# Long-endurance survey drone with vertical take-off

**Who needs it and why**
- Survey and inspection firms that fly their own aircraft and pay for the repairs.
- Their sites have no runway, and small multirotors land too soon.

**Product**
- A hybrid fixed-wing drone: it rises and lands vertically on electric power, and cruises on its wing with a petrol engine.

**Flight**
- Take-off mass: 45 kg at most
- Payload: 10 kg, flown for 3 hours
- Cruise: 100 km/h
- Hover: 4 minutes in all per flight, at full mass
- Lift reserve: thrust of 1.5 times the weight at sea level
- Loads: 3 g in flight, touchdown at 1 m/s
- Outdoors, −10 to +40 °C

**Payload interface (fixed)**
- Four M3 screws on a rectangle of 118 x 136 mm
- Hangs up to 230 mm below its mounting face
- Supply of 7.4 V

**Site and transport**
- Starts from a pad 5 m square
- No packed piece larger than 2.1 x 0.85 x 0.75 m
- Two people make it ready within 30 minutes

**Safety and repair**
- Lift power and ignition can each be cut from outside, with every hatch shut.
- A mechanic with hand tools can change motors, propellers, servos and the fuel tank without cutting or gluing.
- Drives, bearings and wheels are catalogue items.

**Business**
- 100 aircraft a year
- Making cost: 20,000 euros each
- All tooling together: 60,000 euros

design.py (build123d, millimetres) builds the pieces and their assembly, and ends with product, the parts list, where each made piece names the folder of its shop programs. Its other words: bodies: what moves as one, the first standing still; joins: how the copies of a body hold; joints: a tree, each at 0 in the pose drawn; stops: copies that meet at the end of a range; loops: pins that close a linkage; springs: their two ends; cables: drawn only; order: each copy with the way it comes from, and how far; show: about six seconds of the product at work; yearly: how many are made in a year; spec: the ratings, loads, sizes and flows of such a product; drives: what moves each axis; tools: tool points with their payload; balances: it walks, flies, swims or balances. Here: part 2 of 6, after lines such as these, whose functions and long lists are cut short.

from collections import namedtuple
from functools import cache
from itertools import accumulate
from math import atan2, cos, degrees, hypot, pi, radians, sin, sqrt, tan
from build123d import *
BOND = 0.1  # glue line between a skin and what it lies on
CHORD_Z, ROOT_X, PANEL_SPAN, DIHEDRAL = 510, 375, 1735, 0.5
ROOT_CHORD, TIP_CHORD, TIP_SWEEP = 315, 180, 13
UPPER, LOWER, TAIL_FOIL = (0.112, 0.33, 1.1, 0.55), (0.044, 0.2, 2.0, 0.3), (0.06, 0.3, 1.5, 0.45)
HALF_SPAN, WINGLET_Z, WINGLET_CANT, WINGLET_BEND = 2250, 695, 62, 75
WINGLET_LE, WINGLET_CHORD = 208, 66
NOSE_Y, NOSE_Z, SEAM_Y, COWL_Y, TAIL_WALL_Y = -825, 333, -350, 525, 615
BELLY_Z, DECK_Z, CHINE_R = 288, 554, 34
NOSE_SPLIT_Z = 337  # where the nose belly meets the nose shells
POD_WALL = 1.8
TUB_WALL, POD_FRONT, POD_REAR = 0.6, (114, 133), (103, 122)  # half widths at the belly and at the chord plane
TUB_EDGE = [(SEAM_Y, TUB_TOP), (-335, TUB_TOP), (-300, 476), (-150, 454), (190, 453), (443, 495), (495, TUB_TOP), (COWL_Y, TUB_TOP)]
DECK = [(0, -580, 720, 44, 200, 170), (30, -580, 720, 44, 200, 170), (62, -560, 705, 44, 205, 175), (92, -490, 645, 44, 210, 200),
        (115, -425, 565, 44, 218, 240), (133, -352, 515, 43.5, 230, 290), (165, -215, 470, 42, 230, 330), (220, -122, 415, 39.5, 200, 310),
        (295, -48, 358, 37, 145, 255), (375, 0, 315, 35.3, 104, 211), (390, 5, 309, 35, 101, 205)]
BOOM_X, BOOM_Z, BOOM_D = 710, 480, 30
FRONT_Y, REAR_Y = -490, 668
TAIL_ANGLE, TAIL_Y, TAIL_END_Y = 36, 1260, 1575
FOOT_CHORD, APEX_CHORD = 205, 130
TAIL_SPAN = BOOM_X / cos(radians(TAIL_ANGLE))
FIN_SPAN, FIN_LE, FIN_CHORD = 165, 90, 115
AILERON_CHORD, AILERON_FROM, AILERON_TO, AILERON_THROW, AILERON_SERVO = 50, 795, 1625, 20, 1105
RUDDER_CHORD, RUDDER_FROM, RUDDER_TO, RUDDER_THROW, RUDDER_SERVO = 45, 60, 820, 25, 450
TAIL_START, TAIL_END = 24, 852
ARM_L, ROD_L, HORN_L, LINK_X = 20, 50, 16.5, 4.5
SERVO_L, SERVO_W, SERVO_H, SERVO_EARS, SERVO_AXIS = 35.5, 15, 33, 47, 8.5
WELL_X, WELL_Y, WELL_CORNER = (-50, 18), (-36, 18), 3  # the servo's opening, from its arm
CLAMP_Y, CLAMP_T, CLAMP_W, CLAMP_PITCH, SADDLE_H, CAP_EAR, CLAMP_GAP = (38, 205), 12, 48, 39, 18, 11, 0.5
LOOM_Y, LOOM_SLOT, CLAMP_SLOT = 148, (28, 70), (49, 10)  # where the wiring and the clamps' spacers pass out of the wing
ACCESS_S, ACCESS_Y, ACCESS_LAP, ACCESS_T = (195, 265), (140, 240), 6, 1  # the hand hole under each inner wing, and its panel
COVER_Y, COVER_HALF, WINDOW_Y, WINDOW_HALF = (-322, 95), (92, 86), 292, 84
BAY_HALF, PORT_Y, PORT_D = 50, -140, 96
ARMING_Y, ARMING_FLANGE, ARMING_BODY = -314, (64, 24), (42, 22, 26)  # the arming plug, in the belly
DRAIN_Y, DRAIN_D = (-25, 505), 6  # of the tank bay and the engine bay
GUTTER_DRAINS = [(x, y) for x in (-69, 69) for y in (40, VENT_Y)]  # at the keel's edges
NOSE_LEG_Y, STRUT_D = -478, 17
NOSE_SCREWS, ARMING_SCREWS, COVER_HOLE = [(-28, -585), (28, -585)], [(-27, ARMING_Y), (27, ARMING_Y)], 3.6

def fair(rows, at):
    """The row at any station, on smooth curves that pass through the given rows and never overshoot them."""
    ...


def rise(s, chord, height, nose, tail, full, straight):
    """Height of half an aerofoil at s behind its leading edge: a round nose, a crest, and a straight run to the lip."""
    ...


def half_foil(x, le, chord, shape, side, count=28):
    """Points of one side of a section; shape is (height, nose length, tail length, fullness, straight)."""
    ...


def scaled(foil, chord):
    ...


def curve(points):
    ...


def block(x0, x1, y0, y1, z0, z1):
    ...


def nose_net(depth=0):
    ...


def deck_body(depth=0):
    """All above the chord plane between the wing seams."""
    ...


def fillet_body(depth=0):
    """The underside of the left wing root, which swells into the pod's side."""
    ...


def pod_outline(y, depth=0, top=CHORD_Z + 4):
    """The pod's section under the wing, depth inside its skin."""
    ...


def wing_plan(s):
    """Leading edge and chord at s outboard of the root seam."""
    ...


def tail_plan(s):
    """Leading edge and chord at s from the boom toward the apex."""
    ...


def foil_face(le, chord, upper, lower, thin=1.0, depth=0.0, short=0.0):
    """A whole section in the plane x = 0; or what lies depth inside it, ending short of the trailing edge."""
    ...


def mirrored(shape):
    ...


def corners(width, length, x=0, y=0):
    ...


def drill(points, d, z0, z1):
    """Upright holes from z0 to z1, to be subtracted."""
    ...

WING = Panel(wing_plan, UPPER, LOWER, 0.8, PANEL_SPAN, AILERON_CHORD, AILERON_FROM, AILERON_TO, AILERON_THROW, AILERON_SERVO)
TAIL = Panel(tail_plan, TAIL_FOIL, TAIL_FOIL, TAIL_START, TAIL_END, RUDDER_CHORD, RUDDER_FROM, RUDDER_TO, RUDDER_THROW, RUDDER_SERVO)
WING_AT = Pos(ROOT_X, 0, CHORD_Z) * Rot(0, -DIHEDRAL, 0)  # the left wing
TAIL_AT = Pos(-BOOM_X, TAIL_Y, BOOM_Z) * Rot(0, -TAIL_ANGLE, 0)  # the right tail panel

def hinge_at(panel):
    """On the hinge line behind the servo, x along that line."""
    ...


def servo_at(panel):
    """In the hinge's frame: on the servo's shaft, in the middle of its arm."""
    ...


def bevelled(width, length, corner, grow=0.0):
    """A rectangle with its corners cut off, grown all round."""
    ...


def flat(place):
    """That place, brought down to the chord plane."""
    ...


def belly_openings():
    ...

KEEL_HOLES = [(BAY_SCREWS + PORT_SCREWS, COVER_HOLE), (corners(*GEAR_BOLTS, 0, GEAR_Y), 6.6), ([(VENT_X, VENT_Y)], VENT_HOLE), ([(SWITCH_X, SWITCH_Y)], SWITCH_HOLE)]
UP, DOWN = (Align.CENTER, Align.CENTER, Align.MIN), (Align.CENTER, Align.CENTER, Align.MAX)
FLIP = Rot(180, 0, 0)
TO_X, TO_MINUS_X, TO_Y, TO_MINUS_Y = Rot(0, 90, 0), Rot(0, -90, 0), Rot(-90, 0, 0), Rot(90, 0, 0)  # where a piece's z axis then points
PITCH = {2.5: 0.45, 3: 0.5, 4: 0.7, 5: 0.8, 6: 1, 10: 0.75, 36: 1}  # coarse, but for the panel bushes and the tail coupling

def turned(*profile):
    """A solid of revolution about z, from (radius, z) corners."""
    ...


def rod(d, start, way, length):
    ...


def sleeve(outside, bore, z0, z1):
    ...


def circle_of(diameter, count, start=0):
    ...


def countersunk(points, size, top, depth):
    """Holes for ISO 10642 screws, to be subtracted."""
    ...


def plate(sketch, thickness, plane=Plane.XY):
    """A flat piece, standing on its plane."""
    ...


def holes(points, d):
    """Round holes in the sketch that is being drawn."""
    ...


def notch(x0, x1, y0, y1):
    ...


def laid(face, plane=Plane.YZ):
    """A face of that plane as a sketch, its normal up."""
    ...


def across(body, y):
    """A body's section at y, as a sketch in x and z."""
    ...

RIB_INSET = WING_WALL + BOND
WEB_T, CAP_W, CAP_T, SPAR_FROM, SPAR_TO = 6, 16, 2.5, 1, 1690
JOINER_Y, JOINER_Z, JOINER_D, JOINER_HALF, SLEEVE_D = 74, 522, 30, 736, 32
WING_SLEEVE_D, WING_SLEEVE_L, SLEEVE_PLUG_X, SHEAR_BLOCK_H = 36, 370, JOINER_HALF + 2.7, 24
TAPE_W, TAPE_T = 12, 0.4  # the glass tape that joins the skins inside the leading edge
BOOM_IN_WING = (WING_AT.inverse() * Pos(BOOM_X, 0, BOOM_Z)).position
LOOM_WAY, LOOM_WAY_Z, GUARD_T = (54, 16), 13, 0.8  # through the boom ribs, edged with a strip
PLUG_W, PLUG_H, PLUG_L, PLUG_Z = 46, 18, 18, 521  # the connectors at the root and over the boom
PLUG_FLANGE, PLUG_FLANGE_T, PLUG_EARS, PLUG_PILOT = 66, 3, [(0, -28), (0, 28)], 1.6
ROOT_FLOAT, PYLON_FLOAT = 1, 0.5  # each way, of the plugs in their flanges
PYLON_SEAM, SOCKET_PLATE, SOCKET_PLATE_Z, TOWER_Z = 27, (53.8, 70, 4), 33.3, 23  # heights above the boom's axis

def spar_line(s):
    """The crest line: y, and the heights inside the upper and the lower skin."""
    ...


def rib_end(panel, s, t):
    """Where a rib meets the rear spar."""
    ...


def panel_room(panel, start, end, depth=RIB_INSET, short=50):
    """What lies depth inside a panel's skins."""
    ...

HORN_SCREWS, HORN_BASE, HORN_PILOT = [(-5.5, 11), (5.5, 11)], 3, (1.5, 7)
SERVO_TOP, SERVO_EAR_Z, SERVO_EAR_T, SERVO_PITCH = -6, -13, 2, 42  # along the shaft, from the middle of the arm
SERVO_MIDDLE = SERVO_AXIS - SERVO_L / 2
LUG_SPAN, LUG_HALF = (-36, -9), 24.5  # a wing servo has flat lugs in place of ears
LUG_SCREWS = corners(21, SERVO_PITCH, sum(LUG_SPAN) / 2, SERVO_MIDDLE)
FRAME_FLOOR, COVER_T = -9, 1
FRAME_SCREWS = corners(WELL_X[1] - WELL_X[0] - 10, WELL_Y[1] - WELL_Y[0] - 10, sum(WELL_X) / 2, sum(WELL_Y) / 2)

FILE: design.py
def make_left_servo_frame():
    with BuildPart() as frame:
        with BuildSketch(Plane.XY.offset(FRAME_FLOOR)), Locations((sum(WELL_X) / 2, sum(WELL_Y) / 2)):
            add(bevelled(WELL_X[1] - WELL_X[0], WELL_Y[1] - WELL_Y[0], WELL_CORNER, -0.15))
        extrude(amount=12.5)
        add(block(SERVO_TOP - SERVO_H - 2, SERVO_EAR_Z - 3, SERVO_AXIS - SERVO_L - 2, SERVO_AXIS + 2, 0, SERVO_W / 2 + 1.2))
        room = lambda x0, x1, half, top: block(x0, x1, SERVO_MIDDLE - half, SERVO_MIDDLE + half, FRAME_FLOOR, top)
        add(room(LUG_SPAN[0] - 2, LUG_SPAN[1] + 2, LUG_HALF + 1, 6.5))  # the seats of the servo's lugs
        add([room(SERVO_TOP - SERVO_H - 0.2, 9.5, SERVO_L / 2 + 0.2, SERVO_W / 2 + 0.1), room(LUG_SPAN[0] - 0.3, LUG_SPAN[1] + 0.3, LUG_HALF + 0.3, SERVO_EAR_T / 2)], mode=Mode.SUBTRACT)
        add(block(WELL_X[0] + 2, SERVO_TOP - SERVO_H, SERVO_MIDDLE - 5, SERVO_MIDDLE + 5, -4, 12), mode=Mode.SUBTRACT)  # the lead
        add(block(WELL_X[0], SERVO_TOP - SERVO_H, SERVO_MIDDLE - 5, SERVO_MIDDLE + 5, 1, 12), mode=Mode.SUBTRACT)
        add([block(-3, 3, 0, 12, FRAME_FLOOR, 9), *drill(FRAME_SCREWS + LUG_SCREWS, 1.8, FRAME_FLOOR, 9)], mode=Mode.SUBTRACT)
    return frame.part


def make_right_servo_frame():
    return mirrored(make_left_servo_frame())


@cache
def make_servo_cover():
    with BuildSketch() as cover:
        with Locations((sum(WELL_X) / 2, sum(WELL_Y) / 2)):
            RectangleRounded(WELL_X[1] - WELL_X[0] + 2, WELL_Y[1] - WELL_Y[0] + 2, 4)
        RectangleRounded(5.5, 23, 2, mode=Mode.SUBTRACT)
        add(holes(FRAME_SCREWS, 2.5), mode=Mode.SUBTRACT)
    return plate(cover.sketch, COVER_T, Plane.YZ.offset(-COVER_T / 2))


@cache
def make_control_horn():
    with BuildPart() as horn:
        with BuildSketch(), Locations((0, 12)):
            RectangleRounded(17, 15, 3)
        extrude(amount=-HORN_BASE)
        with BuildSketch(Plane.YZ):
            Polygon((4.5, -1), (-3.4, 1.5 - HORN_L), (2.6, -2.6 - HORN_L), (19, -HORN_BASE), (19, -1), align=None)
            with Locations((0, -HORN_L)):
                Circle(3.8)
                Circle(1.6, mode=Mode.SUBTRACT)
        extrude(amount=1.5, both=True)
        add(drill(HORN_SCREWS, 2.5, -5, 0), mode=Mode.SUBTRACT)
    return horn.part


@cache
def make_pushrod():
    with BuildPart() as link:
        add(rod(3, (0, 5, 0), (0, 1, 0), ROD_L - 10))
        for y, way in ((0, 1), (ROD_L, -1)):
            add([rod(9, (-1.8, y, 0), (1, 0, 0), 3.6), rod(5, (0, y + 4 * way, 0), (0, way, 0), 12)])
        with Locations((0, 0, 0), (0, ROD_L, 0)):
            Sphere(3.05, rotation=(0, 90, 0), mode=Mode.SUBTRACT)
    return link.part


@cache
def make_link_ball():
    with BuildPart() as ball:
        Sphere(3)
        Cylinder(2.2, 6)
        Cylinder(1.55, 6, mode=Mode.SUBTRACT)
    return ball.part


# ---------------------------------------------------------------- winglets
WINGLET_WALL, SPIGOT_L = 1.2, 30
WINGLET_LAID = Rot(0, 46, 0)  # it is drawn as it lies in the printer, flat
WINGLET_TURN = radians(WINGLET_CANT - DIHEDRAL)
WINGLET_RUN = WINGLET_BEND * WINGLET_TURN + (WINGLET_Z - (WING_AT * Pos(PANEL_SPAN, 0, 0)).position.Z - WINGLET_BEND * (1 - cos(WINGLET_TURN))) / sin(WINGLET_TURN)
WINGLET = [(0, TIP_SWEEP, TIP_CHORD, 1), (30, 18, 176, 0.9), (80, 62, 146, 0.7), (WINGLET_RUN, WINGLET_LE, WINGLET_CHORD, 0.6)]  # run, leading edge, chord, thickness


def winglet_loft(start, end, depth=0.0):
    wires = []
    for s in (start + (end - start) * k / 14 for k in range(15)):
        a = min(s / WINGLET_BEND, WINGLET_TURN)
        rest = s - a * WINGLET_BEND
        le, chord, thin = fair(WINGLET, s)
        place = Pos(WINGLET_BEND * sin(a) + rest * cos(a), 0, WINGLET_BEND * (1 - cos(a)) + rest * sin(a)) * Rot(0, -degrees(a), 0)
        wires.append(place * foil_face(le, chord, UPPER, LOWER, thin, depth, 20 * depth / thin).outer_wire())
    return Solid.make_loft(wires)


@cache
def make_left_winglet():
    with BuildPart() as winglet:
        add(winglet_loft(0, WINGLET_RUN))
        add(winglet_loft(4, WINGLET_RUN - 25, WINGLET_WALL), mode=Mode.SUBTRACT)
        add(Solid.extrude(Pos(1, 0, 0) * foil_face(TIP_SWEEP, TIP_CHORD, UPPER, LOWER, depth=RIB_INSET + 0.1, short=30), (-SPIGOT_L - 1, 0, 0)))
        add(Solid.extrude(Pos(7, 0, 0) * foil_face(TIP_SWEEP, TIP_CHORD, UPPER, LOWER, depth=3.4, short=46), (-SPIGOT_L - 8, 0, 0)), mode=Mode.SUBTRACT)
    with BuildPart() as lying:
        add(WINGLET_LAID * winglet.part)
    return lying.part


def make_right_winglet():
    return mirrored(make_left_winglet())


# ---------------------------------------------------------------- booms, clamps and pylons
BOOM_BORE, BOOM_FRONT, BOOM_END = 26, FRONT_Y - 8, TAIL_Y + 58
ESC_SLOT_Y, BOOM_SLOT = REAR_Y - 85, (66, PLUG_H + 2 * PYLON_FLOAT)
DOUBLER_BORE, DOUBLER_Y = 22, (-20, 265)  # a second tube inside the boom, past both wing clamps and the slot between them
ESC_SLOT_L, LINER_BORE, END_BUSH = 50, 21.3, (1.5, 6)  # a glass tube, a bush and an edging keep the feeders off the carbon
DOWEL_D, DOWEL_L, DOWEL_PRESS, DOWEL_HOLE = 3, 6, 0.02, 3.1  # a dowel in the saddle places and clocks the boom
MOUNT_CLAMPS = (0, 32)  # from each rotor's axis
DOWEL_Y = (CLAMP_Y[1], FRONT_Y + MOUNT_CLAMPS[1], REAR_Y + MOUNT_CLAMPS[1])
CLAMP_BORE, CAP_R, CAP_FILLET = BOOM_D + 0.06, 18.5, 3.2
CLAMP_HOLES = [(-CLAMP_PITCH / 2, 0), (CLAMP_PITCH / 2, 0)]
PYLON = [(-8, 17), (10, 22.5), (30, 26), (120, 26), (213, 26), (245, 23), (275, 17)]  # y, half width
PYLON_R, PYLON_WALL, PYLON_GAP = 17, 1.7, 0.4  # it is bonded to the boom, and comes off the wing with it
PYLON_SLIT = 12  # the boom shows along its underside


@cache
def make_boom():
    with BuildPart() as boom:
        add(rod(BOOM_D, (0, BOOM_FRONT, 0), (0, 1, 0), BOOM_END - BOOM_FRONT))
        add(rod(BOOM_BORE, (0, BOOM_FRONT, 0), (0, 1, 0), BOOM_END - BOOM_FRONT), mode=Mode.SUBTRACT)
        for y, length, way in ((LOOM_Y, BOOM_SLOT[0], 1), (ESC_SLOT_Y, ESC_SLOT_L, -1)):
            with BuildSketch(), Locations((0, y)):
                SlotOverall(length, BOOM_SLOT[1], rotation=90)
            extrude(amount=way * BOOM_D, mode=Mode.SUBTRACT)
        add(drill([(0, y) for y in DOWEL_Y], DOWEL_HOLE, 0, BOOM_D), mode=Mode.SUBTRACT)
    return boom.part


@cache
def make_boom_doubler():
    start, end = DOUBLER_Y
    with BuildPart() as doubler:
        add(TO_Y * sleeve(BOOM_BORE - BOND, DOUBLER_BORE, start, end))
        with BuildSketch(), Locations((0, LOOM_Y)):
            SlotOverall(*BOOM_SLOT, rotation=90)
        extrude(amount=BOOM_D, mode=Mode.SUBTRACT)
        add(drill([(0, DOWEL_Y[0])], DOWEL_HOLE, 0, BOOM_D), mode=Mode.SUBTRACT)
    return doubler.part


@cache
def make_boom_liner():
    with BuildPart() as liner:
        add(TO_Y * sleeve(DOUBLER_BORE - BOND, LINER_BORE, BOOM_FRONT, ESC_SLOT_Y - ESC_SLOT_L / 2 - 1))
        with BuildSketch(), Locations((0, LOOM_Y)):
            SlotOverall(*BOOM_SLOT, rotation=90)
        extrude(amount=BOOM_D, mode=Mode.SUBTRACT)
    return liner.part


@cache
def make_boom_bush():
    """It covers the cut ends of the boom and its liner; z points into the boom."""
    (flange, spigot), mouth, r = END_BUSH, LINER_BORE / 2 - 0.7, BOOM_BORE / 2 - BOND
    return turned((mouth, 0), (mouth, 0.7 - flange), (mouth + 0.7, -flange), (BOOM_D / 2, -flange), (BOOM_D / 2, 0), (r, 0), (r, spigot - 0.5), (r - 0.5, spigot),
                  (DOUBLER_BORE / 2 + BOND, spigot), (DOUBLER_BORE / 2 + BOND, 0))


@cache
def make_slot_guard():
    with BuildPart() as guard:
        with BuildSketch():
            SlotOverall(ESC_SLOT_L - BOND, BOOM_SLOT[1] - BOND, rotation=90)
            SlotOverall(ESC_SLOT_L - 2 * GUARD_T, BOOM_SLOT[1] - 2 * GUARD_T, rotation=90, mode=Mode.SUBTRACT)
        extrude(amount=-BOOM_D)
        add(TO_Y * sleeve(BOOM_D + 2, BOOM_BORE - 2, -ESC_SLOT_L, ESC_SLOT_L), mode=Mode.INTERSECT)
    return guard.part


@cache
def make_dowel():
    r = DOWEL_D / 2
    return turned((0, 0), (r - 0.3, 0), (r, 0.5), (r, DOWEL_L - 0.5), (r - 0.3, DOWEL_L), (0, DOWEL_L))


def saddle_outline():
    with BuildSketch() as outline:
        add(notch(-CLAMP_W / 2, CLAMP_W / 2, CLAMP_GAP, SADDLE_H))
        Circle(CLAMP_BORE / 2, mode=Mode.SUBTRACT)
    return outline.sketch


def cap_outline():
    with BuildSketch() as outline:
        Circle(CAP_R)
        add(notch(-CLAMP_W / 2, CLAMP_W / 2, -CLAMP_GAP - CAP_EAR, 0))
        fillet(outline.vertices().filter_by(lambda v: v.Y < -CAP_EAR and abs(v.X) < CAP_R), CAP_FILLET)
        add(notch(-CLAMP_W, CLAMP_W, -CLAMP_GAP, 30), mode=Mode.SUBTRACT)
        Circle(CLAMP_BORE / 2, mode=Mode.SUBTRACT)
    return outline.sketch


@cache
def make_clamp_saddle():
    with BuildPart() as saddle:
        add(plate(saddle_outline(), CLAMP_T, Plane.XZ.offset(-CLAMP_T / 2)))
        add(drill(CLAMP_HOLES, 4, 0, SADDLE_H) + drill([(0, 0)], DOWEL_D - DOWEL_PRESS, 0, SADDLE_H), mode=Mode.SUBTRACT)
    return saddle.part


@cache
def make_clamp_cap():
    with BuildPart() as cap:
        add(plate(cap_outline(), CLAMP_T, Plane.XZ.offset(-CLAMP_T / 2)))
        add(drill(CLAMP_HOLES, 4.5, -CAP_R, 0), mode=Mode.SUBTRACT)
    return cap.part


def trough(y, half, depth):
    """A section that is round below the boom's axis and straight above it."""
    bottom = Edge.make_ellipse(half, depth, Plane((0, y, 0), x_dir=(1, 0, 0), z_dir=(0, 1, 0)), 0, 180)
    return Wire([bottom, *Wire.make_polygon([(-half, y, 0), (-half, y, 40), (half, y, 40), (half, y, 0)], close=False).edges()])


@cache
def make_pylon():
    def above(x):
        le, chord = wing_plan(BOOM_IN_WING.X + x)
        underside = [p + Vector(0, 0, -BOOM_IN_WING.Z - PYLON_GAP) for p in half_foil(x, le, chord, scaled(LOWER, chord), -1)[2:]]
        front, rear = underside[0] + Vector(0, -20, 3), underside[-1]
        return Wire([curve(underside), *Wire.make_polygon([rear, (x, rear.Y, 60), (x, front.Y, 60), front, underside[0]], close=False).edges()])
    (first, _), (last, _) = PYLON[0], PYLON[-1]
    with BuildPart() as pylon:
        add(Solid.make_loft([trough(y, *fair(PYLON, y), PYLON_R) for y in (first + (last - first) * k / 18 for k in range(19))]))
        add(Solid.make_loft([above(-30), above(30)], ruled=True), mode=Mode.SUBTRACT)
        add(Solid.make_loft([trough(y, fair(PYLON, y)[0] - PYLON_WALL, 14) for y in (first + 3 + (last - first - 5) * k / 18 for k in range(19))]), mode=Mode.SUBTRACT)
        with BuildSketch(Plane.XY.offset(12)), Locations((0, LOOM_Y)):  # a bridge and a tower carry the plug
            Rectangle(2 * PYLON[3][1] - PYLON_WALL, PLUG_FLANGE)
        extrude(amount=6)
        with BuildSketch(Plane.XY.offset(18)), Locations((0, LOOM_Y)):
            RectangleRounded(BOOM_SLOT[1] + 3, PLUG_FLANGE, 5)
        extrude(amount=TOWER_Z - 18)
        with BuildSketch(), Locations((0, LOOM_Y)):
            Rectangle(BOOM_SLOT[1], PLUG_W + 2 * PYLON_FLOAT)
            with Locations(PLUG_EARS):
                Circle(0.9)
        extrude(amount=TOWER_Z, mode=Mode.SUBTRACT)
        add(rod(BOOM_D + 0.3, (0, first - 1, 0), (0, 1, 0), last - first + 2), mode=Mode.SUBTRACT)
        with BuildSketch(), Locations((0, sum(CLAMP_Y) / 2)):
            SlotOverall(CLAMP_Y[1] - CLAMP_Y[0] - 2 * CLAMP_T, PYLON_SLIT, rotation=90)
        extrude(amount=-BOOM_D, mode=Mode.SUBTRACT)
        add([block(-CLAMP_W / 2 - 0.4, CLAMP_W / 2 + 0.4, y - CLAMP_T / 2 - 0.4, y + CLAMP_T / 2 + 0.4, -30, 50) for y in CLAMP_Y], mode=Mode.SUBTRACT)
    return pylon.part


# ---------------------------------------------------------------- lift drives, about the rotor axis; z = 0 on the boom's axis
MOUNT_D, MOUNT_T = 100, 4
MOTOR_Z, MOTOR_SCREWS = SADDLE_H + MOUNT_T, circle_of(50, 4, 45)
MOUNT_POSTS, POST_L = corners(76, 32), 50
PHASE_WAY, PHASE_D, PHASE_GROMMET = (22, -33), 9.7, (10, 13, 16)  # the three phases as a bundle; bore, groove and flange of their grommet
MOUNT_SCREWS = [(x, y) for y in MOUNT_CLAMPS for x, _ in CLAMP_HOLES]
ESC_SIZE, ESC_Y, ESC_SCREWS = (54, 28, 16), -24, [(-20, 0), (20, 0)]
CUP_POST_L, CUP_WALL, TRAY_T = 40, 2, 2
CUP_FLOOR, CUP_WINDOW, CUP_VENTS = SADDLE_H - CUP_POST_L, (16, 9), (42, 54, 126, 138)
BELL_D, BELL_FROM, BELL_TO, BELL_TOP = 108, 5.5, 29, 36  # from the motor's foot
STATOR_D, STATOR_FROM, STATOR_TO, SLOTS, POLES = 96, 10, 25, 36, 42
BEARING_Z, BEARING, BEARING_PRESS = (3, 22), (12, 24, 6), 0.015  # 6901
HUB_SCREWS, HUB_T, BLADE_PIVOT, BLADE_ROOT_T = circle_of(26, 4, 45), 4, 40, 10
TANG_W = 12.36  # the root lies between two of the hub's spacers
# radius, chord, thickness, blade angle, leading edge ahead of the radius
BLADE = [(46, 17, 8.6, 0, 8.5), (62, 34, 7, 12, 13), (88, 66, 6, 22, 21), (130, 63, 5, 17.5, 22), (200, 50, 3.6, 12, 19), (280, 36, 2.5, 8.5, 13), (335, 26, 1.6, 7, 6)]
Rotor = namedtuple("Rotor", "name x y angle hand")  # hand 1 turns anticlockwise, seen from above
ROTORS = [Rotor("front left", BOOM_X, FRONT_Y, 34, -1), Rotor("front right", -BOOM_X, FRONT_Y, -45, 1),
          Rotor("rear left", BOOM_X, REAR_Y, -43, 1), Rotor("rear right", -BOOM_X, REAR_Y, 40, -1)]


@cache
def make_motor_plate():
    with BuildSketch() as outline:
        Circle(MOUNT_D / 2)
        for points, d in (([(0, 0)], 22), (MOTOR_SCREWS, 4.5), ([PHASE_WAY], PHASE_GROMMET[1]), (MOUNT_POSTS, 3)):
            add(holes(points, d), mode=Mode.SUBTRACT)
    with BuildPart() as mount:
        add(plate(outline.sketch, MOUNT_T))
        add(countersunk(MOUNT_SCREWS, 4, MOUNT_T, MOUNT_T), mode=Mode.SUBTRACT)
    return mount.part


@cache
def make_motor_cup():
    """A ring between the motor plate and the cup's floor. Air enters by the window in front, passes the controller's fins and leaves at the rear."""
    r = MOUNT_D / 2
    with BuildPart() as cup:
        add(sleeve(MOUNT_D, MOUNT_D - 2 * CUP_WALL, CUP_FLOOR + BOND, SADDLE_H))
        add([rod(BOOM_D + 1, (0, 0, 0), (0, 1, 0), r + 1), block(-BOOM_D / 2 - 0.5, BOOM_D / 2 + 0.5, 0, r + 1, 0, SADDLE_H)], mode=Mode.SUBTRACT)
        add(block(-CUP_WINDOW[0] / 2, CUP_WINDOW[0] / 2, -r - 1, 0, CUP_FLOOR, CUP_FLOOR + CUP_WINDOW[1]), mode=Mode.SUBTRACT)
        for angle in CUP_VENTS:
            with BuildSketch(Plane.YZ.rotated((0, 0, angle))):
                SlotOverall(26, 6, rotation=90)
            extrude(amount=r + 1, mode=Mode.SUBTRACT)
    return cup.part


@cache
def make_cup_floor():
    """The front controller's heat sink."""
    with BuildSketch() as outline:
        Circle(MOUNT_D / 2)
        add(holes(MOUNT_POSTS + [(x, y + ESC_Y) for x, y in ESC_SCREWS], 3.4), mode=Mode.SUBTRACT)
        with Locations((0, 16)), GridLocations(9, 0, 6, 1):  # cooling slots
            SlotOverall(30, 4, rotation=90, mode=Mode.SUBTRACT)
    return plate(outline.sketch, TRAY_T)


@cache
def make_controller_tray():
    with BuildSketch() as outline:
        Polygon((-43, 21), (-43, -21), (-29, -41), (29, -41), (43, -21), (43, 21), align=None)
        fillet(outline.vertices(), 4)
        with Locations((0, 6)):
            RectangleRounded(58, 16, 4, mode=Mode.SUBTRACT)
        add(holes(MOUNT_POSTS + [(x, y + ESC_Y) for x, y in ESC_SCREWS], 3.4), mode=Mode.SUBTRACT)
    return plate(outline.sketch, TRAY_T)


@cache
def make_speed_controller():
    length, width, height = ESC_SIZE
    with BuildPart() as case:
        Box(length, width, height, align=UP)
        fillet(case.edges().filter_by(Axis.Z), 2)
        with Locations((0, 0, height)), GridLocations(4, 0, 9, 1):
            Box(2, width, 3, align=DOWN, mode=Mode.SUBTRACT)
        add(drill(ESC_SCREWS, 3, 0, 6), mode=Mode.SUBTRACT)
    return case.part


@cache
def make_motor_base():
    (low, high), seat, width = BEARING_Z, (BEARING[1] - BEARING_PRESS) / 2, BEARING[2]
    with BuildPart() as base:
        add(turned((seat, 0), (31, 0), (31, 2.5), (50, 2.5), (50, 5), (31, 5), (31, 8), (18, 8), (18, STATOR_FROM), (16, STATOR_FROM), (16, high + width),
                   (seat, high + width), (seat, high), (seat - 1.5, high), (seat - 1.5, low + width), (seat, low + width)))
        add(drill(MOTOR_SCREWS, 4, 0, 8) + drill(circle_of(82, 12, 15), 11, 0, 5), mode=Mode.SUBTRACT)
    return base.part


@cache
def make_motor_stator():
    with BuildSketch() as core:
        Circle(36)
        with PolarLocations(41, SLOTS):
            Rectangle(12, 5.2)  # a wound tooth
        with PolarLocations(STATOR_D / 2 - 0.8, SLOTS):
            Rectangle(1.4, 6.8)
        add(holes([(0, 0)], 32) + holes(circle_of(50, 6), 13), mode=Mode.SUBTRACT)
    return plate(core.sketch, STATOR_TO - STATOR_FROM, Plane.XY.offset(STATOR_FROM))


@cache
def make_motor_bell():
    r, shaft, seat = BELL_D / 2, BEARING[0] / 2, BEARING_Z[1] + BEARING[2]
    with BuildPart() as bell:
        add(turned((0, 0.8), (shaft, 0.8), (shaft, 1.9), (shaft - 0.25, 1.9), (shaft - 0.25, 3), (shaft, 3), (shaft, seat), (shaft + 1.8, seat), (shaft + 1.8, seat + 0.4),
                   (18, seat + 0.4), (20, BELL_TOP - 2.5), (r - 2.5, BELL_TO - 2), (r - 2.5, BELL_FROM), (r, BELL_FROM), (r, BELL_TO - 1), (r - 1, BELL_TO),
                   (20, BELL_TOP), (5, BELL_TOP), (5, BELL_TOP + 3), (4.5, BELL_TOP + 3.5), (0, BELL_TOP + 3.5)))
        with Locations((0, 0, STATOR_FROM)), PolarLocations(STATOR_D / 2 + 2.2, POLES):
            Box(3.4, 6, STATOR_TO - STATOR_FROM, align=UP)  # the magnets
        add(drill(HUB_SCREWS, 3, seat, BELL_TOP), mode=Mode.SUBTRACT)
    return bell.part


@cache
def make_bearing_ring(outer):
    bore, outside, width = BEARING
    inner, seal, r = 15.8, 10.5, outside / 2
    if not outer:
        return sleeve(inner, bore, 0, width)
    return turned((seal, 0), (r - 0.3, 0), (r, 0.3), (r, width - 0.3), (r - 0.3, width), (seal, width), (seal, width - 0.3), (8, width - 0.3), (8, 0.3), (seal, 0.3))


@cache
def make_circlip():
    """DIN 471, 12 x 1."""
    with BuildSketch() as ring:
        with Locations((0, 0.35)):
            Circle(7.2)
        add([notch(k * 1.65, k * 5.05, -9, -3.5) for k in (-1, 1)])
        Circle(9.05, mode=Mode.INTERSECT)
        add([*holes([(0, 0)], 11.5), notch(-1.65, 1.65, -10, 0), *holes([(-3.35, -6.55), (3.35, -6.55)], 1.7)], mode=Mode.SUBTRACT)
    return plate(ring.sketch, 1)


@cache
def make_hub_plate():
    with BuildSketch() as outline:
        Polygon((-BLADE_PIVOT, -8), (0, -17), (BLADE_PIVOT, -8), (BLADE_PIVOT, 8), (0, 17), (-BLADE_PIVOT, 8), align=None)
        Circle(18.5)
        add(holes([(-BLADE_PIVOT, 0), (BLADE_PIVOT, 0)], 17))
        for points, d in (([(0, 0)], 10.2), (HUB_SCREWS, 3.4), ([(-BLADE_PIVOT, 0), (BLADE_PIVOT, 0)], 5.2), ([(-24, 0), (24, 0)], 11)):
            add(holes(points, d), mode=Mode.SUBTRACT)
    return plate(outline.sketch, HUB_T)


def blade_loft(rows, count):
    """Along +x; it turns toward +y and thrusts along +z."""
    wires = []
    for r in (rows[0][0] + (rows[-1][0] - rows[0][0]) * k / count for k in range(count + 1)):
        chord, thick, angle, lead = fair(rows, r)
        slim = max(0, 1 - 2.5 * thick / chord)
        ring = [(lead - chord * (1 - cos(a)) / 2, thick / 2 * sin(a) * (1 + 0.5 * slim * cos(a)) + 0.035 * slim * chord * sin(a) ** 2) for a in (pi * k / 8 for k in range(17))]
        points = [(Rot(angle, 0, 0) * Pos(r, y, z)).position for y, z in ring]
        wires.append(Wire([curve(points[:9]), curve(points[8:])]))
    return Solid.make_loft(wires)


@cache
def make_blade(hand):
    with BuildPart() as blade:
        add(blade_loft(BLADE, 22))
        add(drill([(BLADE_PIVOT, 0)], 23, -BLADE_ROOT_T / 2, BLADE_ROOT_T / 2))
        add(block(7, BLADE_PIVOT, -TANG_W / 2, TANG_W / 2, -BLADE_ROOT_T / 2, BLADE_ROOT_T / 2))
        add(drill([(BLADE_PIVOT, 0)], 5.1, -BLADE_ROOT_T, BLADE_ROOT_T), mode=Mode.SUBTRACT)
        if hand < 0:
            mirror(about=Plane.XZ, mode=Mode.REPLACE)
    return blade.part


# ---------------------------------------------------------------- tail
TAIL_SPAR_D, TAIL_SPAR_BACK, TAIL_SPAR_FROM, TAIL_SPAR_TO = 10, 22, 26, 866
TAIL_RIBS, TAIL_RIB_T = {"Lower tail rib": 200, "Middle tail rib": 380, "Upper tail rib": 640}, 3
TAIL_LEAD_BACK, TAIL_LEAD_WAY = 12, 5  # the servo's lead runs this far behind the spar
TAIL_SWEEP = atan2(tail_plan(1)[0], 1)
SOCKET_D, SOCKET_FROM, SOCKET_STEP, SOCKET_END, SOCKET_SPIGOT = 36, -16, 12, 62, 33  # y from the tail's leading edge
COLLAR_D, COLLAR_L, COLLAR_BEVEL, FOOT_WAY = 42, 17.5, 2, 88
# The red collar is a union nut M36 x 1: its lip draws the tail's socket against a ring that is bonded on the boom
COLLAR_LIP, COLLAR_BORE, COLLAR_THREAD, SOCKET_THREAD = 2.5, 30.4, 10.5, 9.5
RING_D, RING_BORE, RING_L, RING_BEVEL = 34.6, 30.2, 7, 0.4
# A hook spanner tightens the collar, and a set screw locks it on the ring
COLLAR_HOLE_Z, SPANNER_HOLE, COLLAR_SCREW_L = 5, 4.1, 4
TAIL_SPAR_WAY = Vector(cos(TAIL_SWEEP), sin(TAIL_SWEEP), 0)
TAIL_SPAR_L = round((TAIL_SPAR_TO - TAIL_SPAR_FROM) / cos(TAIL_SWEEP))


def tail_spar_at(s):
    return Vector(s, tail_plan(s)[0] + TAIL_SPAR_BACK, 0)


def tail_loft(rows, depth=0.0):
    return Solid.make_loft([Pos(s, 0, 0) * foil_face(le, chord, TAIL_FOIL, TAIL_FOIL, depth=depth, short=16 * depth).outer_wire() for s, le, chord in rows], ruled=True)


def tail_spigot(smallest, start, end, wall=0):
    """It enters the skins along the spar; its section is theirs at the station smallest. Given a wall, the room inside it."""
    section = foil_face(*tail_plan(smallest), TAIL_FOIL, TAIL_FOIL, depth=RIB_INSET + 0.1 + wall, short=50 + wall)
    if wall:
        section = (section & block(-1, 1, tail_spar_at(smallest).Y + TAIL_SPAR_D, FOOT_CHORD, -20, 20)).faces()[0]
    return Solid.extrude(Pos(Vector(smallest, 0, 0) + TAIL_SPAR_WAY * ((start - smallest) / TAIL_SPAR_WAY.X)) * section, TAIL_SPAR_WAY * ((end - start) / TAIL_SPAR_WAY.X))

@cache
def make_right_tail_foot():
    fin = [(-FIN_SPAN, FIN_LE, FIN_CHORD), (0, *tail_plan(0))]
    inside = [(s, *fair(fin, s)) for s in (2 - FIN_SPAN, -21)]
    r, root = SOCKET_D / 2, TAIL_START - BOND
    with BuildPart() as foot:
        add(tail_loft([*fin, (root, *tail_plan(root))]))
        with BuildSketch():
            with BuildLine():
                Polyline((0, FOOT_CHORD + 12), (0, SOCKET_STEP), (r, SOCKET_STEP), (r, 110))
                TangentArc((r, 110), (4, FOOT_CHORD + 12), tangent=(0, 1))
                Line((4, FOOT_CHORD + 12), (0, FOOT_CHORD + 12))
            make_face()
        revolve(axis=Axis.Y)
        add(tail_spigot(TAIL_START + SPIGOT_L, root - 1, TAIL_START + SPIGOT_L))
        add([tail_loft(inside, WINGLET_WALL), tail_spigot(TAIL_START + SPIGOT_L, r + 3, TAIL_START + SPIGOT_L + 1, 2)], mode=Mode.SUBTRACT)
        add(TO_Y * turned((0, -20), (r + 0.3, -20), (r + 0.3, SOCKET_STEP + 0.1), (SOCKET_SPIGOT / 2 + 0.15, SOCKET_STEP + 0.1), (SOCKET_SPIGOT / 2 + 0.15, SOCKET_END + 0.3),
                          (r - 3, SOCKET_END + 0.3), (r - 3, 140), (9, 175), (0, 175)), mode=Mode.SUBTRACT)
        add(rod(9, (-25, FOOT_WAY, 0), (1, 0, 0), 50), mode=Mode.SUBTRACT)  # for the servo's lead, and to let the powder out
        add(rod(TAIL_SPAR_D + 0.3, tail_spar_at(TAIL_SPAR_FROM - 0.5), TAIL_SPAR_WAY, 40), mode=Mode.SUBTRACT)
    return foot.part


def make_left_tail_foot():
    return mirrored(make_right_tail_foot())


APEX_AT = Pos(0, TAIL_Y, BOOM_Z + BOOM_X * tan(radians(TAIL_ANGLE)))


def make_tail_apex():
    with BuildPart() as half:
        add(tail_loft([(s, *tail_plan(s)) for s in (TAIL_END + BOND, TAIL_SPAN + 12)]))
        add(tail_spigot(TAIL_END + 1, TAIL_END - 22, TAIL_END + 1))
        add(rod(TAIL_SPAR_D + 0.3, tail_spar_at(TAIL_SPAR_TO + 0.5), -TAIL_SPAR_WAY, 45), mode=Mode.SUBTRACT)
    with BuildPart() as apex:
        add(APEX_AT.inverse() * TAIL_AT * half.part)
        split(bisect_by=Plane.YZ, keep=Keep.BOTTOM)
        mirror(about=Plane.YZ)
    return apex.part


@cache
def make_tail_rib(name):
    """It closes round the spar, which passes through it at the panel's sweep."""
    s = TAIL_RIBS[name]
    spar, bore = tail_spar_at(s).Y, TAIL_SPAR_D + 2 * BOND
    with BuildSketch() as rib:
        add(laid(foil_face(*tail_plan(s + TAIL_RIB_T / 2), TAIL_FOIL, TAIL_FOIL, depth=RIB_INSET + 0.07, short=30)))
        add(notch(tail_plan(s)[0] + TAPE_W + 1, rib_end(TAIL, s, TAIL_RIB_T), -20, 20), mode=Mode.INTERSECT)
        with Locations((spar, 0)):
            SlotOverall(bore / cos(TAIL_SWEEP) + TAIL_RIB_T * tan(TAIL_SWEEP), bore, mode=Mode.SUBTRACT)
        if s < RUDDER_SERVO:
            add(holes([(spar + TAIL_LEAD_BACK, 0)], TAIL_LEAD_WAY), mode=Mode.SUBTRACT)
    return plate(rib.sketch, TAIL_RIB_T, Plane.YZ.offset(-TAIL_RIB_T / 2))


SOCKET_BORE, SOCKET_LIP, SOCKET_STOP = BOOM_D + 0.1, 22, BOOM_END - TAIL_Y + 2.3


@cache
def make_tail_socket():
    r, step, bore = SOCKET_D / 2, SOCKET_SPIGOT / 2, SOCKET_BORE / 2
    return turned((bore + 0.5, SOCKET_FROM), (r - 0.7, SOCKET_FROM), (r, SOCKET_FROM + 0.7), (r, SOCKET_STEP), (step, SOCKET_STEP), (step, SOCKET_END - 0.5), (step - 0.5, SOCKET_END),
                  (SOCKET_LIP / 2, SOCKET_END), (SOCKET_LIP / 2, SOCKET_STOP), (bore, SOCKET_STOP), (bore, SOCKET_FROM + 0.5))


@cache
def make_tail_collar():
    r, major, core, run_out = COLLAR_D / 2, SOCKET_D / 2, (SOCKET_D - PITCH[SOCKET_D]) / 2, COLLAR_L - COLLAR_THREAD
    with BuildPart() as collar:
        add(turned((COLLAR_BORE / 2, 0), (r - COLLAR_BEVEL, 0), (r, COLLAR_BEVEL), (r, COLLAR_L - 1), (r - 1, COLLAR_L), (major, COLLAR_L), (major, run_out), (core, run_out),
                   (core, COLLAR_LIP), (COLLAR_BORE / 2, COLLAR_LIP)))
        add([rod(SPANNER_HOLE, (-r, 0, COLLAR_HOLE_Z), (1, 0, 0), COLLAR_D), rod(3, (0, 0, COLLAR_HOLE_Z), (0, 1, 0), r)], mode=Mode.SUBTRACT)
    return collar.part


@cache
def make_boom_ring():
    r, bore = RING_D / 2, RING_BORE / 2
    return turned((bore + RING_BEVEL, 0), (r - RING_BEVEL, 0), (r, RING_BEVEL), (r, RING_L), (bore, RING_L), (bore, RING_BEVEL))


@cache
def make_tail_connector(male):
    """Three poles on one axis, so that it mates at any angle; z points to its mate, and z = 0 lies at the boom's end."""
    r, flange = (SOCKET_LIP - BOND if male else BOOM_BORE - BOND) / 2, BOOM_END - TAIL_Y - SOCKET_STOP
    if male:
        return turned((0, -14), (r, -14), (r, flange), (14, flange), (14, -0.3), (3.15, -0.3), (3.15, 9.5), (1.5, 11.5), (0, 11.5))
    return turned((0, -14), (r, -14), (r, -0.3), (4.5, -0.3), (3.2, -1.8), (3.2, -12.5), (0, -12.5))


# ---------------------------------------------------------------- foam cores
# Rigid polystyrene foam (XPS) is bonded to both skins of each panel, as in a sandwich, so that they can't buckle
CORE_GAP, CORE_TAIL, CORE_CORNER = 0.5, 18, 7  # to its neighbours, to the trailing edge; the radius of its inside corners
INNER_BAY, OUTER_BAY = (18, 300), (390, 1585)  # from the root plug to the boom, and on to the compass
CORE_FLAT, CORE_LEAN = 0.08, 2.2  # a flat underside lies so far inside the curved one; an edge that is square to it leans so far forward
LOOM_CHANNEL, HAND_HOLE_TOP, SERVO_POCKET = (52, 20), 7.5, (-75, 22, -70, 22, 19)  # width and top; x and y from the servo's arm, and depth
TAIL_BAYS = dict(zip(("Foot", "Lower", "Middle", "Upper"), zip((TAIL_START + SPIGOT_L + 12, *TAIL_RIBS.values()), (*TAIL_RIBS.values(), TAIL_END - 23))))


def behind_tape(s):
    return wing_plan(s)[0] + TAPE_W + 2 * CORE_GAP


def beside_spar(s, way):
    """Clear of the caps; between them the web leaves a way for the servo's and the compass's leads."""
    return spar_line(s)[0] + way * (CAP_W / 2 + CORE_GAP)


def before_hinges(panel, s):
    return rib_end(panel, s, 0) - 2.5


def pocket(x0, x1, y0, y1, place=Location()):
    return place * window((x1 - x0) / 2, y0, y1, CORE_CORNER, (x0 + x1) / 2).face()


Core = namedtuple("Core", "panel span front rear pockets")  # front and rear: corners of its two edges; pockets: outline and top, open below


@cache
def core_plan(name):
    if "tail" in name:
        start, end = (s + way * (TAIL_RIB_T / 2 + CORE_GAP) for s, way in zip(TAIL_BAYS[name.split()[0]], (1, -1)))
        front = [(s, tail_spar_at(s).Y + TAIL_LEAD_BACK + TAIL_LEAD_WAY / 2 + CORE_GAP) for s in (start, end)]
        servo = [(pocket(SERVO_POCKET[0] - 20, *SERVO_POCKET[1:4], flat(hinge_at(TAIL) * servo_at(TAIL))), 20)] * (start < RUDDER_SERVO < end)
        return Core(TAIL, (start, end), front, [(s, before_hinges(TAIL, s)) for s in (start, end)], servo)
    bay = start, end = INNER_BAY if "inner" in name else OUTER_BAY
    if "nose" in name:
        rear = [(s, JOINER_Y - WING_SLEEVE_D / 2 - CORE_GAP if "inner" in name else beside_spar(s, -1)) for s in bay]
        return Core(WING, bay, [(s, behind_tape(s)) for s in bay], rear, [])
    front, thin = [(s, beside_spar(s, 1)) for s in bay], lambda s: (s, sum(wing_plan(s)) - CORE_TAIL)
    if "inner" in name:
        loom, hand = pocket(start - 20, end + 20, LOOM_Y - LOOM_CHANNEL[0] / 2, LOOM_Y + LOOM_CHANNEL[0] / 2), pocket(*(v + k * 4 for pair in (ACCESS_S, ACCESS_Y) for v, k in zip(pair, (-1, 1))))
        return Core(WING, bay, front, [thin(start), thin(end)], [(loom, LOOM_CHANNEL[1]), (hand, HAND_HOLE_TOP)])
    cove = AILERON_FROM - 5
    rear = [thin(start), thin(cove - 50), *((s, before_hinges(WING, s)) for s in (cove, end))]
    return Core(WING, bay, [(s, y + CORE_LEAN) for s, y in front], rear, [(pocket(*SERVO_POCKET[:4], flat(hinge_at(WING) * servo_at(WING))), SERVO_POCKET[4])])


def core_room(name):
    panel, (start, end), *_ = core_plan(name)
    return panel_room(panel, start - 15, end + 15, short=CORE_TAIL - 4 if panel is WING else 30)


def core_outline(name):
    plan = core_plan(name)
    with BuildSketch() as outline:
        Polygon(*plan.front, *plan.rear[::-1], align=None)
        if len(plan.rear) > 2:
            fillet(outline.vertices().sort_by_distance(plan.rear[2])[0], CORE_CORNER)
    return outline.sketch


def core_face(name, side):
    """The upper (1) or lower (-1) face of the room between the skins."""
    return max((f for f in core_room(name).faces() if side * f.normal_at().Z > 0.5), key=lambda f: f.area)


def core_base(name):
    """What a core's edges and pockets are square to. The wing's underside is all but flat behind the spar: the long core keeps the face of its sheet there."""
    if "outer rear" not in name:
        return Plane.XY
    under = core_face(name, -1)
    at = under.closest_points(core_outline(name).face().center())[0]
    up = -under.normal_at(at)
    return Plane((0, 0, at.dot(up) / up.Z + CORE_FLAT), x_dir=(up.Z, 0, -up.X), z_dir=up)


@cache
def make_core(name):
    """In the frame of its own wing or the right tail panel; a tail core serves both sides."""
    plan, base = core_plan(name), core_base(name)
    with BuildPart() as core:
        with BuildSketch(base):
            add(core_outline(name))
        extrude(amount=50, both="outer rear" not in name)
        add(core_room(name), mode=Mode.INTERSECT)
        for outline, top in plan.pockets:
            extrude(base.offset(top) * outline, 40, dir=-base.z_dir, mode=Mode.SUBTRACT)
        if name.startswith("Right"):
            mirror(about=Plane.YZ, mode=Mode.REPLACE)
    return core.part


# ---------------------------------------------------------------- pod frames and floors
FRAME_INSET, TUB_INSET, PLY = POD_WALL + BOND, TUB_WALL + BOND, 4
KEEL_Z, KEEL_Y, KEEL_HALF, LIMBER_D = BELLY_Z + TUB_INSET, (SEAM_Y + PLY + BOND, 440), (76, 67), 10
KEEL_TOP, LEDGE_T = KEEL_Z + PLY, 3
LEDGE_Z = DECK_Z - FRAME_INSET - LEDGE_T
NOSE_KEEL_Z, NOSE_KEEL_HALF, NOSE_KEEL_Y = BELLY_Z + POD_WALL + BOND / 2, 44, (-596, SEAM_Y - PLY - BOND)
SHIELD_T, LEG_BUSH_D, GEAR_PLATE_T, CLEAT_L, CLEAT_W = 0.4, 28, 8, 160, 12
BEARER_X, BEARER_T, BEARER_Y, BEARER_Z, LAP_Z = 106, 6, (-104, 284), 480, 514
FLOOR_Z, FLOOR_Y = 333, (-607.9, SEAM_Y - PLY - BOND)  # the battery floor
TANK_FLOOR_Z, TRAY_Z, SILL_Z = 340, 462, 306
FRAMES = {"Front nose frame": (-610, PLY), "Rear nose frame": (-520, PLY), "Joint frame": (SEAM_Y - PLY / 2, PLY), "Front pod frame": (SEAM_Y + PLY / 2, PLY),
          "Front tank frame": (-82, PLY), "Tank cradle": (30, PLY), "Gear frame": (208.5, 6), "Rear tank frame": (262, PLY), "Firewall": (443, 6),
          "Cowl frame": (COWL_Y - 3, 6)}  # middle, thickness
TANK_SIZE, TANK_Y, TANK_R, TANK_WALL = (146, 330, 156), 90, 16, 2.5  # it passes between the lips of the deck ledge
CUSHION_T, CRADLES, LEDGE_LIP = 6, ("Tank cradle", "Gear frame"), 76  # sponge at the tank's sides takes its tolerance and its swelling in petrol
PANEL_SCREWS = [(k * x, y) for k in (-1, 1) for x, y in ((81, COVER_Y[1] + 14), (81, 195), (55, WINDOW_Y - 4.5))]  # sunk in the rear deck panel
FIREWALL_HALF, SHIELD_HALF = 164, 176  # into the tips of the root blend
ENGINE_Z, ENGINE_BOLTS = 495, corners(70, 70)
COWL_SCREWS = [(-60, 540), (60, 540), (-60, 303), (60, 303)]
LATCH_X, LATCH_DROP, BOLT_D = 63, 7.5, 4
LATCH_Y = (-366.5, -305)  # on the hatch and on the cover
COVER_RIB, COVER_RIB_X, COVER_RIB_Y = (6, 370, 13), 72, -99  # under the centre cover, against the suction in cruise


def nose_frame_outline(y):
    side = []
    for column in list(zip(*nose_net(FRAME_INSET)))[26:]:
        a, b = next(pair for pair in zip(column, column[1:]) if pair[1].Y > y)
        p = a + (b - a) * ((y - a.Y) / (b.Y - a.Y))
        side.append(Vector(p.X if p.X > 1 else 0, p.Z))
    return Face(Wire([curve(side), curve([Vector(-p.X, p.Y) for p in side[::-1]])]))


def window(half, z0, z1, radius=14, x=0):
    with BuildSketch() as opening, Locations((x, (z0 + z1) / 2)):
        RectangleRounded(2 * half, z1 - z0, radius)
    return opening.sketch


def pod_frame_outline(y, t, depth=FRAME_INSET):
    """Inside the pod's sides and under the deck."""
    with BuildSketch() as outline:
        add(laid(pod_outline(y + t / 2, TUB_INSET, DECK_Z + 10), Plane.XZ))
        tops = []
        for x in range(0, 136, 9):
            height = lambda x: min(rise(at - le, te - le, h, nose, tail, *UPPER[2:]) for at in (y - t / 2, y + t / 2) for le, te, h, nose, tail in [fair(DECK, abs(x))])
            slope = (height(x + 0.5) - height(x - 0.5))
            tops.append(Vector(x + depth * slope / hypot(1, slope), CHORD_Z + height(x) - depth / hypot(1, slope) - 0.13))
        tops = [Vector(-p.X, p.Y) for p in tops[:0:-1]] + tops
        add(Face(Wire([curve(tops), *Wire.make_polygon([tops[-1], (150, 490), (150, 200), (-150, 200), (-150, 490), tops[0]], close=False).edges()])), mode=Mode.INTERSECT)
    return outline.sketch


def pod_room(y, half):
    """All that the tub, the root fairings and the deck enclose at the firewall."""
    ear = across(fillet_body(FRAME_INSET), y) & notch(0, half, dict(TUB_EDGE)[FRAMES["Firewall"][0]] + 1.1, CHORD_Z)
    with BuildSketch() as room:
        add(ear.faces())
        mirror(about=Plane.YZ)
        add([laid(pod_outline(y, TUB_INSET, CHORD_Z), Plane.XZ), *(across(deck_body(FRAME_INSET + BOND), y) & notch(-half, half, CHORD_Z, DECK_Z)).faces()])
    return room.sketch


def reliefs(x, z, d=8):
    """Notches in both edges of a frame, clear of a seam or a blend in the shell."""
    return holes([(-x, z), (x, z)], d)


def keel_half(y):
    return KEEL_HALF[0] + (KEEL_HALF[1] - KEEL_HALF[0]) * (y - KEEL_Y[0]) / (KEEL_Y[1] - KEEL_Y[0])


@cache
def make_frame(name):
    """Stands across the pod, about y = 0."""
    y, t = FRAMES[name]
    tank = TANK_SIZE[0] / 2 + CUSHION_T
    with BuildSketch() as frame:
        add(nose_frame_outline(y - t / 2 - 0.5) if y < SEAM_Y else pod_room(y + t / 2, FIREWALL_HALF) if name == "Firewall" else pod_frame_outline(y, t))
        if name == "Joint frame":
            add(laid(pod_outline(SEAM_Y + PLY, FRAME_INSET + 0.04, DECK_Z), Plane.XZ), mode=Mode.INTERSECT)
            add(reliefs(118, NOSE_SPLIT_Z + 6, 10), mode=Mode.SUBTRACT)
        if KEEL_Y[0] < y < KEEL_Y[1]:
            add(notch(-keel_half(y) - 0.4, keel_half(y) + 0.4, BELLY_Z, KEEL_TOP + 0.1), mode=Mode.SUBTRACT)
        if name in (*CRADLES, "Rear tank frame"):  # spilt petrol runs to the drains, but not forward to the electrics
            add(reliefs(keel_half(y), KEEL_TOP, LIMBER_D), mode=Mode.SUBTRACT)
        if name == "Front nose frame":
            add([window(78, FLOOR_Z + 14, 440), window(52, 415, 474, 24), window(56, 305, 323, 8)], mode=Mode.SUBTRACT)
        if name == "Rear nose frame":
            add([Face(Wire.make_polygon([(-84, FLOOR_Z), (84, FLOOR_Z), (104, 450), (130, 450), (130, 560), (-130, 560), (-130, 450), (-104, 450)])), window(50, 306, 321, 7)], mode=Mode.SUBTRACT)
            add(notch(-NOSE_KEEL_HALF - 0.3, NOSE_KEEL_HALF + 0.3, BELLY_Z, NOSE_KEEL_Z + PLY + 0.1), mode=Mode.SUBTRACT)
        if name in ("Joint frame", "Front pod frame"):
            add([window(92, 350, 440), window(105, TRAY_Z, 520, 2), window(80, 510, 534, 10), *reliefs(132, CHORD_Z + 6, 18)], mode=Mode.SUBTRACT)
            add(holes([(p.X, p.Z - 0.6) for q in HATCH_LATCHES for p in [(q * Pos(0, LATCH_BOLT_L, -LATCH_DROP)).position]], BOLT_D + 2.4), mode=Mode.SUBTRACT)
        if "tank frame" in name:
            add([window(80, SILL_Z, SILL_Z + 20, 9), window(TANK_SIZE[0] / 2, TANK_FLOOR_Z, 448, 2), window(101, TRAY_Z, 508, 2) if y < 0 else window(95, 470, 536)], mode=Mode.SUBTRACT)
            add([notch(k * (BEARER_X - BEARER_T / 2 - 0.15), k * (BEARER_X + BEARER_T / 2 + 0.15), LAP_Z - 0.1, DECK_Z) for k in (-1, 1)], mode=Mode.SUBTRACT)
            add(notch(-BEARER_X, BEARER_X, LEDGE_Z - 0.1, DECK_Z), mode=Mode.SUBTRACT)
        if name == "Front tank frame":
            add([window(92, 490, 526, 6), *(notch(k * (COVER_RIB_X - 4), k * (COVER_RIB_X + 4), LEDGE_Z + LEDGE_T - COVER_RIB[2] - 1, DECK_Z) for k in (-1, 1))], mode=Mode.SUBTRACT)
        if name in CRADLES:
            add([window(80 if name == "Tank cradle" else 60, SILL_Z, SILL_Z + 20, 9), notch(-tank, tank, TANK_FLOOR_Z, DECK_Z), notch(-150, 150, BEARER_Z - 0.1, DECK_Z)], mode=Mode.SUBTRACT)
        if name == "Firewall":
            add(firewall_holes(), mode=Mode.SUBTRACT)
        if name == "Cowl frame":
            add(notch(-56, 56, CHORD_Z, DECK_Z - POD_WALL + 1.5 * BOND))  # the land that is bonded under the deck's crown
            add([window(84, 314, 470, 20), window(96, 420, 530, 20), window(50, 500, 542, 8)], mode=Mode.SUBTRACT)
            add(holes(COWL_SCREWS, COVER_HOLE) + reliefs(121, CHORD_Z + 2), mode=Mode.SUBTRACT)
    return plate(frame.sketch, t, Plane.XZ.offset(-t / 2))


# The hose and each lead pass the firewall in a grommet of their own, which closes on them: x, z and diameter
HOSE_D, GROMMET_SQUEEZE = 8, (0.6, 0.4)  # the rubber is larger by so much in its hole and under each flange
GROMMET = {3: (12, 15), 5: (12, 15), HOSE_D: (15, 18)}  # hole and flange, by bore
FIREWALL_WAYS = {"fuel": (0, 425, HOSE_D), "left spark": (82, 464, 5), "right spark": (-82, 464, 5), "generator": (-24, 440, 5), "throttle": (70, 488, 3), "Hall": (-62, 486, 3)}
FIREWALL_T = FRAMES["Firewall"][1] + SHIELD_T


def firewall_holes():
    return holes([(x, z + ENGINE_Z) for x, z in ENGINE_BOLTS], 6.6) + [hole for x, z, d in FIREWALL_WAYS.values() for hole in holes([(x, z)], GROMMET[d][0])]


@cache
def make_grommet(bore, groove, flange, wall, squeeze=(0, 0)):
    bore, groove, flange, lip = bore / 2, groove / 2 + squeeze[0], flange / 2, squeeze[1]
    return turned((bore, -2), (flange - 1.5, -2), (flange, lip), (groove, lip), (groove, wall - lip), (flange, wall - lip), (flange - 1.5, wall + 2), (bore, wall + 2))


NUT_PLATE, NUT_PLATE_T = 11, 4


@cache
def make_nut_plate(size=3):
    with BuildSketch() as outline:
        RectangleRounded(NUT_PLATE, NUT_PLATE, 1.5)
        Circle(size / 2, mode=Mode.SUBTRACT)
    return plate(outline.sketch, NUT_PLATE_T)


def make_heat_shield():
    """It covers the whole firewall; fireproof sealant joins its rim to the shells."""
    with BuildSketch() as shield:
        add(pod_room(FRAMES["Firewall"][0] + FIREWALL_T - FRAMES["Firewall"][1] / 2, SHIELD_HALF))
        add(firewall_holes(), mode=Mode.SUBTRACT)
    return plate(shield.sketch, SHIELD_T, Plane.XZ)


def make_keel():
    with BuildSketch() as keel:
        Polygon(*((k * keel_half(y), y) for k, y in zip((-1, 1, 1, -1), (KEEL_Y[0], KEEL_Y[0], KEEL_Y[1] - 0.1, KEEL_Y[1] - 0.1))), align=None)
        add(belly_openings(), mode=Mode.SUBTRACT)
        add(notch(-BAY_HALF - 1, BAY_HALF + 1, KEEL_Y[0], ARMING_Y + ARMING_FLANGE[1] / 2 + 6))  # it carries the arming socket
        add([h for points, d in KEEL_HOLES for h in holes(points, d)] + holes(ARMING_SCREWS, COVER_HOLE) + holes(GUTTER_DRAINS, LIMBER_D), mode=Mode.SUBTRACT)
        with Locations((0, ARMING_Y)):
            Rectangle(ARMING_BODY[0] + 0.6, ARMING_BODY[1] + 0.6, mode=Mode.SUBTRACT)
        with Locations((0, DRAIN_Y[0])):
            RectangleRounded(90, 76, 16, mode=Mode.SUBTRACT)
    return plate(keel.sketch, PLY)


def make_nose_keel():
    with BuildSketch() as keel:
        add(window(NOSE_KEEL_HALF, *NOSE_KEEL_Y, 4))
        add([*holes([(0, NOSE_LEG_Y)], LEG_BUSH_D + 0.3), *holes(NOSE_SCREWS, COVER_HOLE), window(26, -440, -375, 12)], mode=Mode.SUBTRACT)
    return plate(keel.sketch, PLY)


PACK_SIZE, PACK_X, PACK_Y, PACK_STRAPS, STRAP_W, STRAP_T = (64, 207, 91), 38, -497, (-560, -432), 25, 1.5
MAT_SIZE = (136, 150, 2)  # foam under the lift batteries
POLE_X, POLE_Y, POLE_L, PLUG_GRIP = 9, 92, 14, (40, 20, 16)  # a pack's keyed socket, from its middle, and its plug
FUSE_SIZE, FUSE_X, FUSE_Y = (120, 32, 35), -21, -373  # on the battery floor, under the hatch
FUSE_SCREWS = [(-40, 0), (40, 0)]
PACK_Z = FLOOR_Z + PLY + MAT_SIZE[2]
LEG_SCREWS = [(x, y + NOSE_LEG_Y) for x, y in circle_of(38, 4, 45)]


def strap_slots(half, stations):
    return [window(2.5, y - STRAP_W / 2 - 1, y + STRAP_W / 2 + 1, 1, k * (half + 1)) for k in (-1, 1) for y in stations]


def make_battery_floor():
    with BuildSketch() as floor:
        add(window(81, *FLOOR_Y, 3))
        add(strap_slots(PACK_X + PACK_SIZE[0] / 2, PACK_STRAPS) + holes([(0, NOSE_LEG_Y)], 13), mode=Mode.SUBTRACT)
        add([window(18, -600, -578, 10, k * PACK_X) for k in (-1, 1)], mode=Mode.SUBTRACT)
    with BuildPart() as board:
        add(plate(floor.sketch, PLY))
        add(countersunk(LEG_SCREWS, 4, PLY, PLY), mode=Mode.SUBTRACT)
        add([Pos(FUSE_X, FUSE_Y, 0) * FLIP * h for h in countersunk(FUSE_SCREWS, 4, 0, PLY)], mode=Mode.SUBTRACT)
    return board.part


def make_battery_mat():
    with BuildSketch() as mat:
        Rectangle(*MAT_SIZE[:2])
        add(holes([(0, NOSE_LEG_Y - PACK_Y)], 14), mode=Mode.SUBTRACT)  # over the swivel screw
    return plate(mat.sketch, MAT_SIZE[2])


def make_floor_cleat():
    with BuildPart() as cleat:
        Box(CLEAT_L, CLEAT_W, CLEAT_W, align=(Align.CENTER, Align.MAX, Align.MAX))
    return cleat.part


TANK_STRAPS, TANK_PAD, TANK_PAD_Z = (0, 170), (110, 5, 12), 449
TANK_MAT, TANK_MAT_X, CUSHION_Z = (20, 290, 3), 46, (TANK_FLOOR_Z + 24, BEARER_Z - 2)  # foam under the tank


def make_tank_floor():
    half = TANK_SIZE[0] / 2
    with BuildSketch() as floor:
        add(window(half - 2, FRAMES["Front tank frame"][0] - 8, FRAMES["Rear tank frame"][0] + 5, 4))
        add([window(32, *y, 16) for y in ((-70, -16), (66, 152), (214, 252))], mode=Mode.SUBTRACT)
    return plate(floor.sketch, PLY)


@cache
def make_tank_cushion(name):
    """A channel on the edge of that frame, which lies at x = 0."""
    t, length = FRAMES[name][1], CUSHION_Z[1] - CUSHION_Z[0]
    with BuildSketch() as channel:
        add(window(CUSHION_T, -t / 2 - 3, t / 2 + 3, 2))
        add(notch(0, CUSHION_T, -t / 2, t / 2), mode=Mode.SUBTRACT)
    return plate(channel.sketch, length)


# Clips on the bearers carry the feeders outboard of them, clear of the tank bay and of the carbon sleeve, and the thin leads beside the tank
CLIP_Z, CLIP_H, CLIP_T, LEAD_CLIP_Y = 494.5, 21, 8, (-30, JOINER_Y, 230)
FEED_LANES, LEAD_LANES, FEED_CLIP_Y = (147, 138), (97, 90.5, 85.5), (-66, JOINER_Y)


@cache
def make_loom_clip(feeders):
    """x runs from the bearer's face."""
    lanes = [abs(x - BEARER_X) - BEARER_T / 2 for x in (FEED_LANES if feeders else LEAD_LANES)]
    reach, height = max(lanes) + 5.5, CLIP_H if feeders else 14
    with BuildSketch() as clip:
        add(window(reach / 2, -height / 2, height / 2, 1, reach / 2))
        add([window(2.6, -5, 5, 2.5, x) for x in lanes] + [window(9, -5, 5, 4, 13)] if feeders else window(8.5, -3.5, 3.5, 3, 11.2), mode=Mode.SUBTRACT)
    return plate(clip.sketch, CLIP_T, Plane.XZ.offset(-CLIP_T / 2))


@cache
def make_bearer():
    with BuildSketch() as bearer:
        add(notch(*BEARER_Y, BEARER_Z, DECK_Z - FRAME_INSET))
        add(holes([(JOINER_Y, JOINER_Z)], SLEEVE_D + 0.3), mode=Mode.SUBTRACT)
        add([window(30, PLUG_Z - 13, PLUG_Z + 13, 12, LOOM_Y), window(40, 502, 532, 14, -15)], mode=Mode.SUBTRACT)
        add([notch(y - t / 2 - 0.15, y + t / 2 + 0.15, BEARER_Z, LAP_Z) for y, t in (FRAMES["Front tank frame"], FRAMES["Rear tank frame"])], mode=Mode.SUBTRACT)
    return plate(bearer.sketch, BEARER_T, Plane.YZ.offset(-BEARER_T / 2))
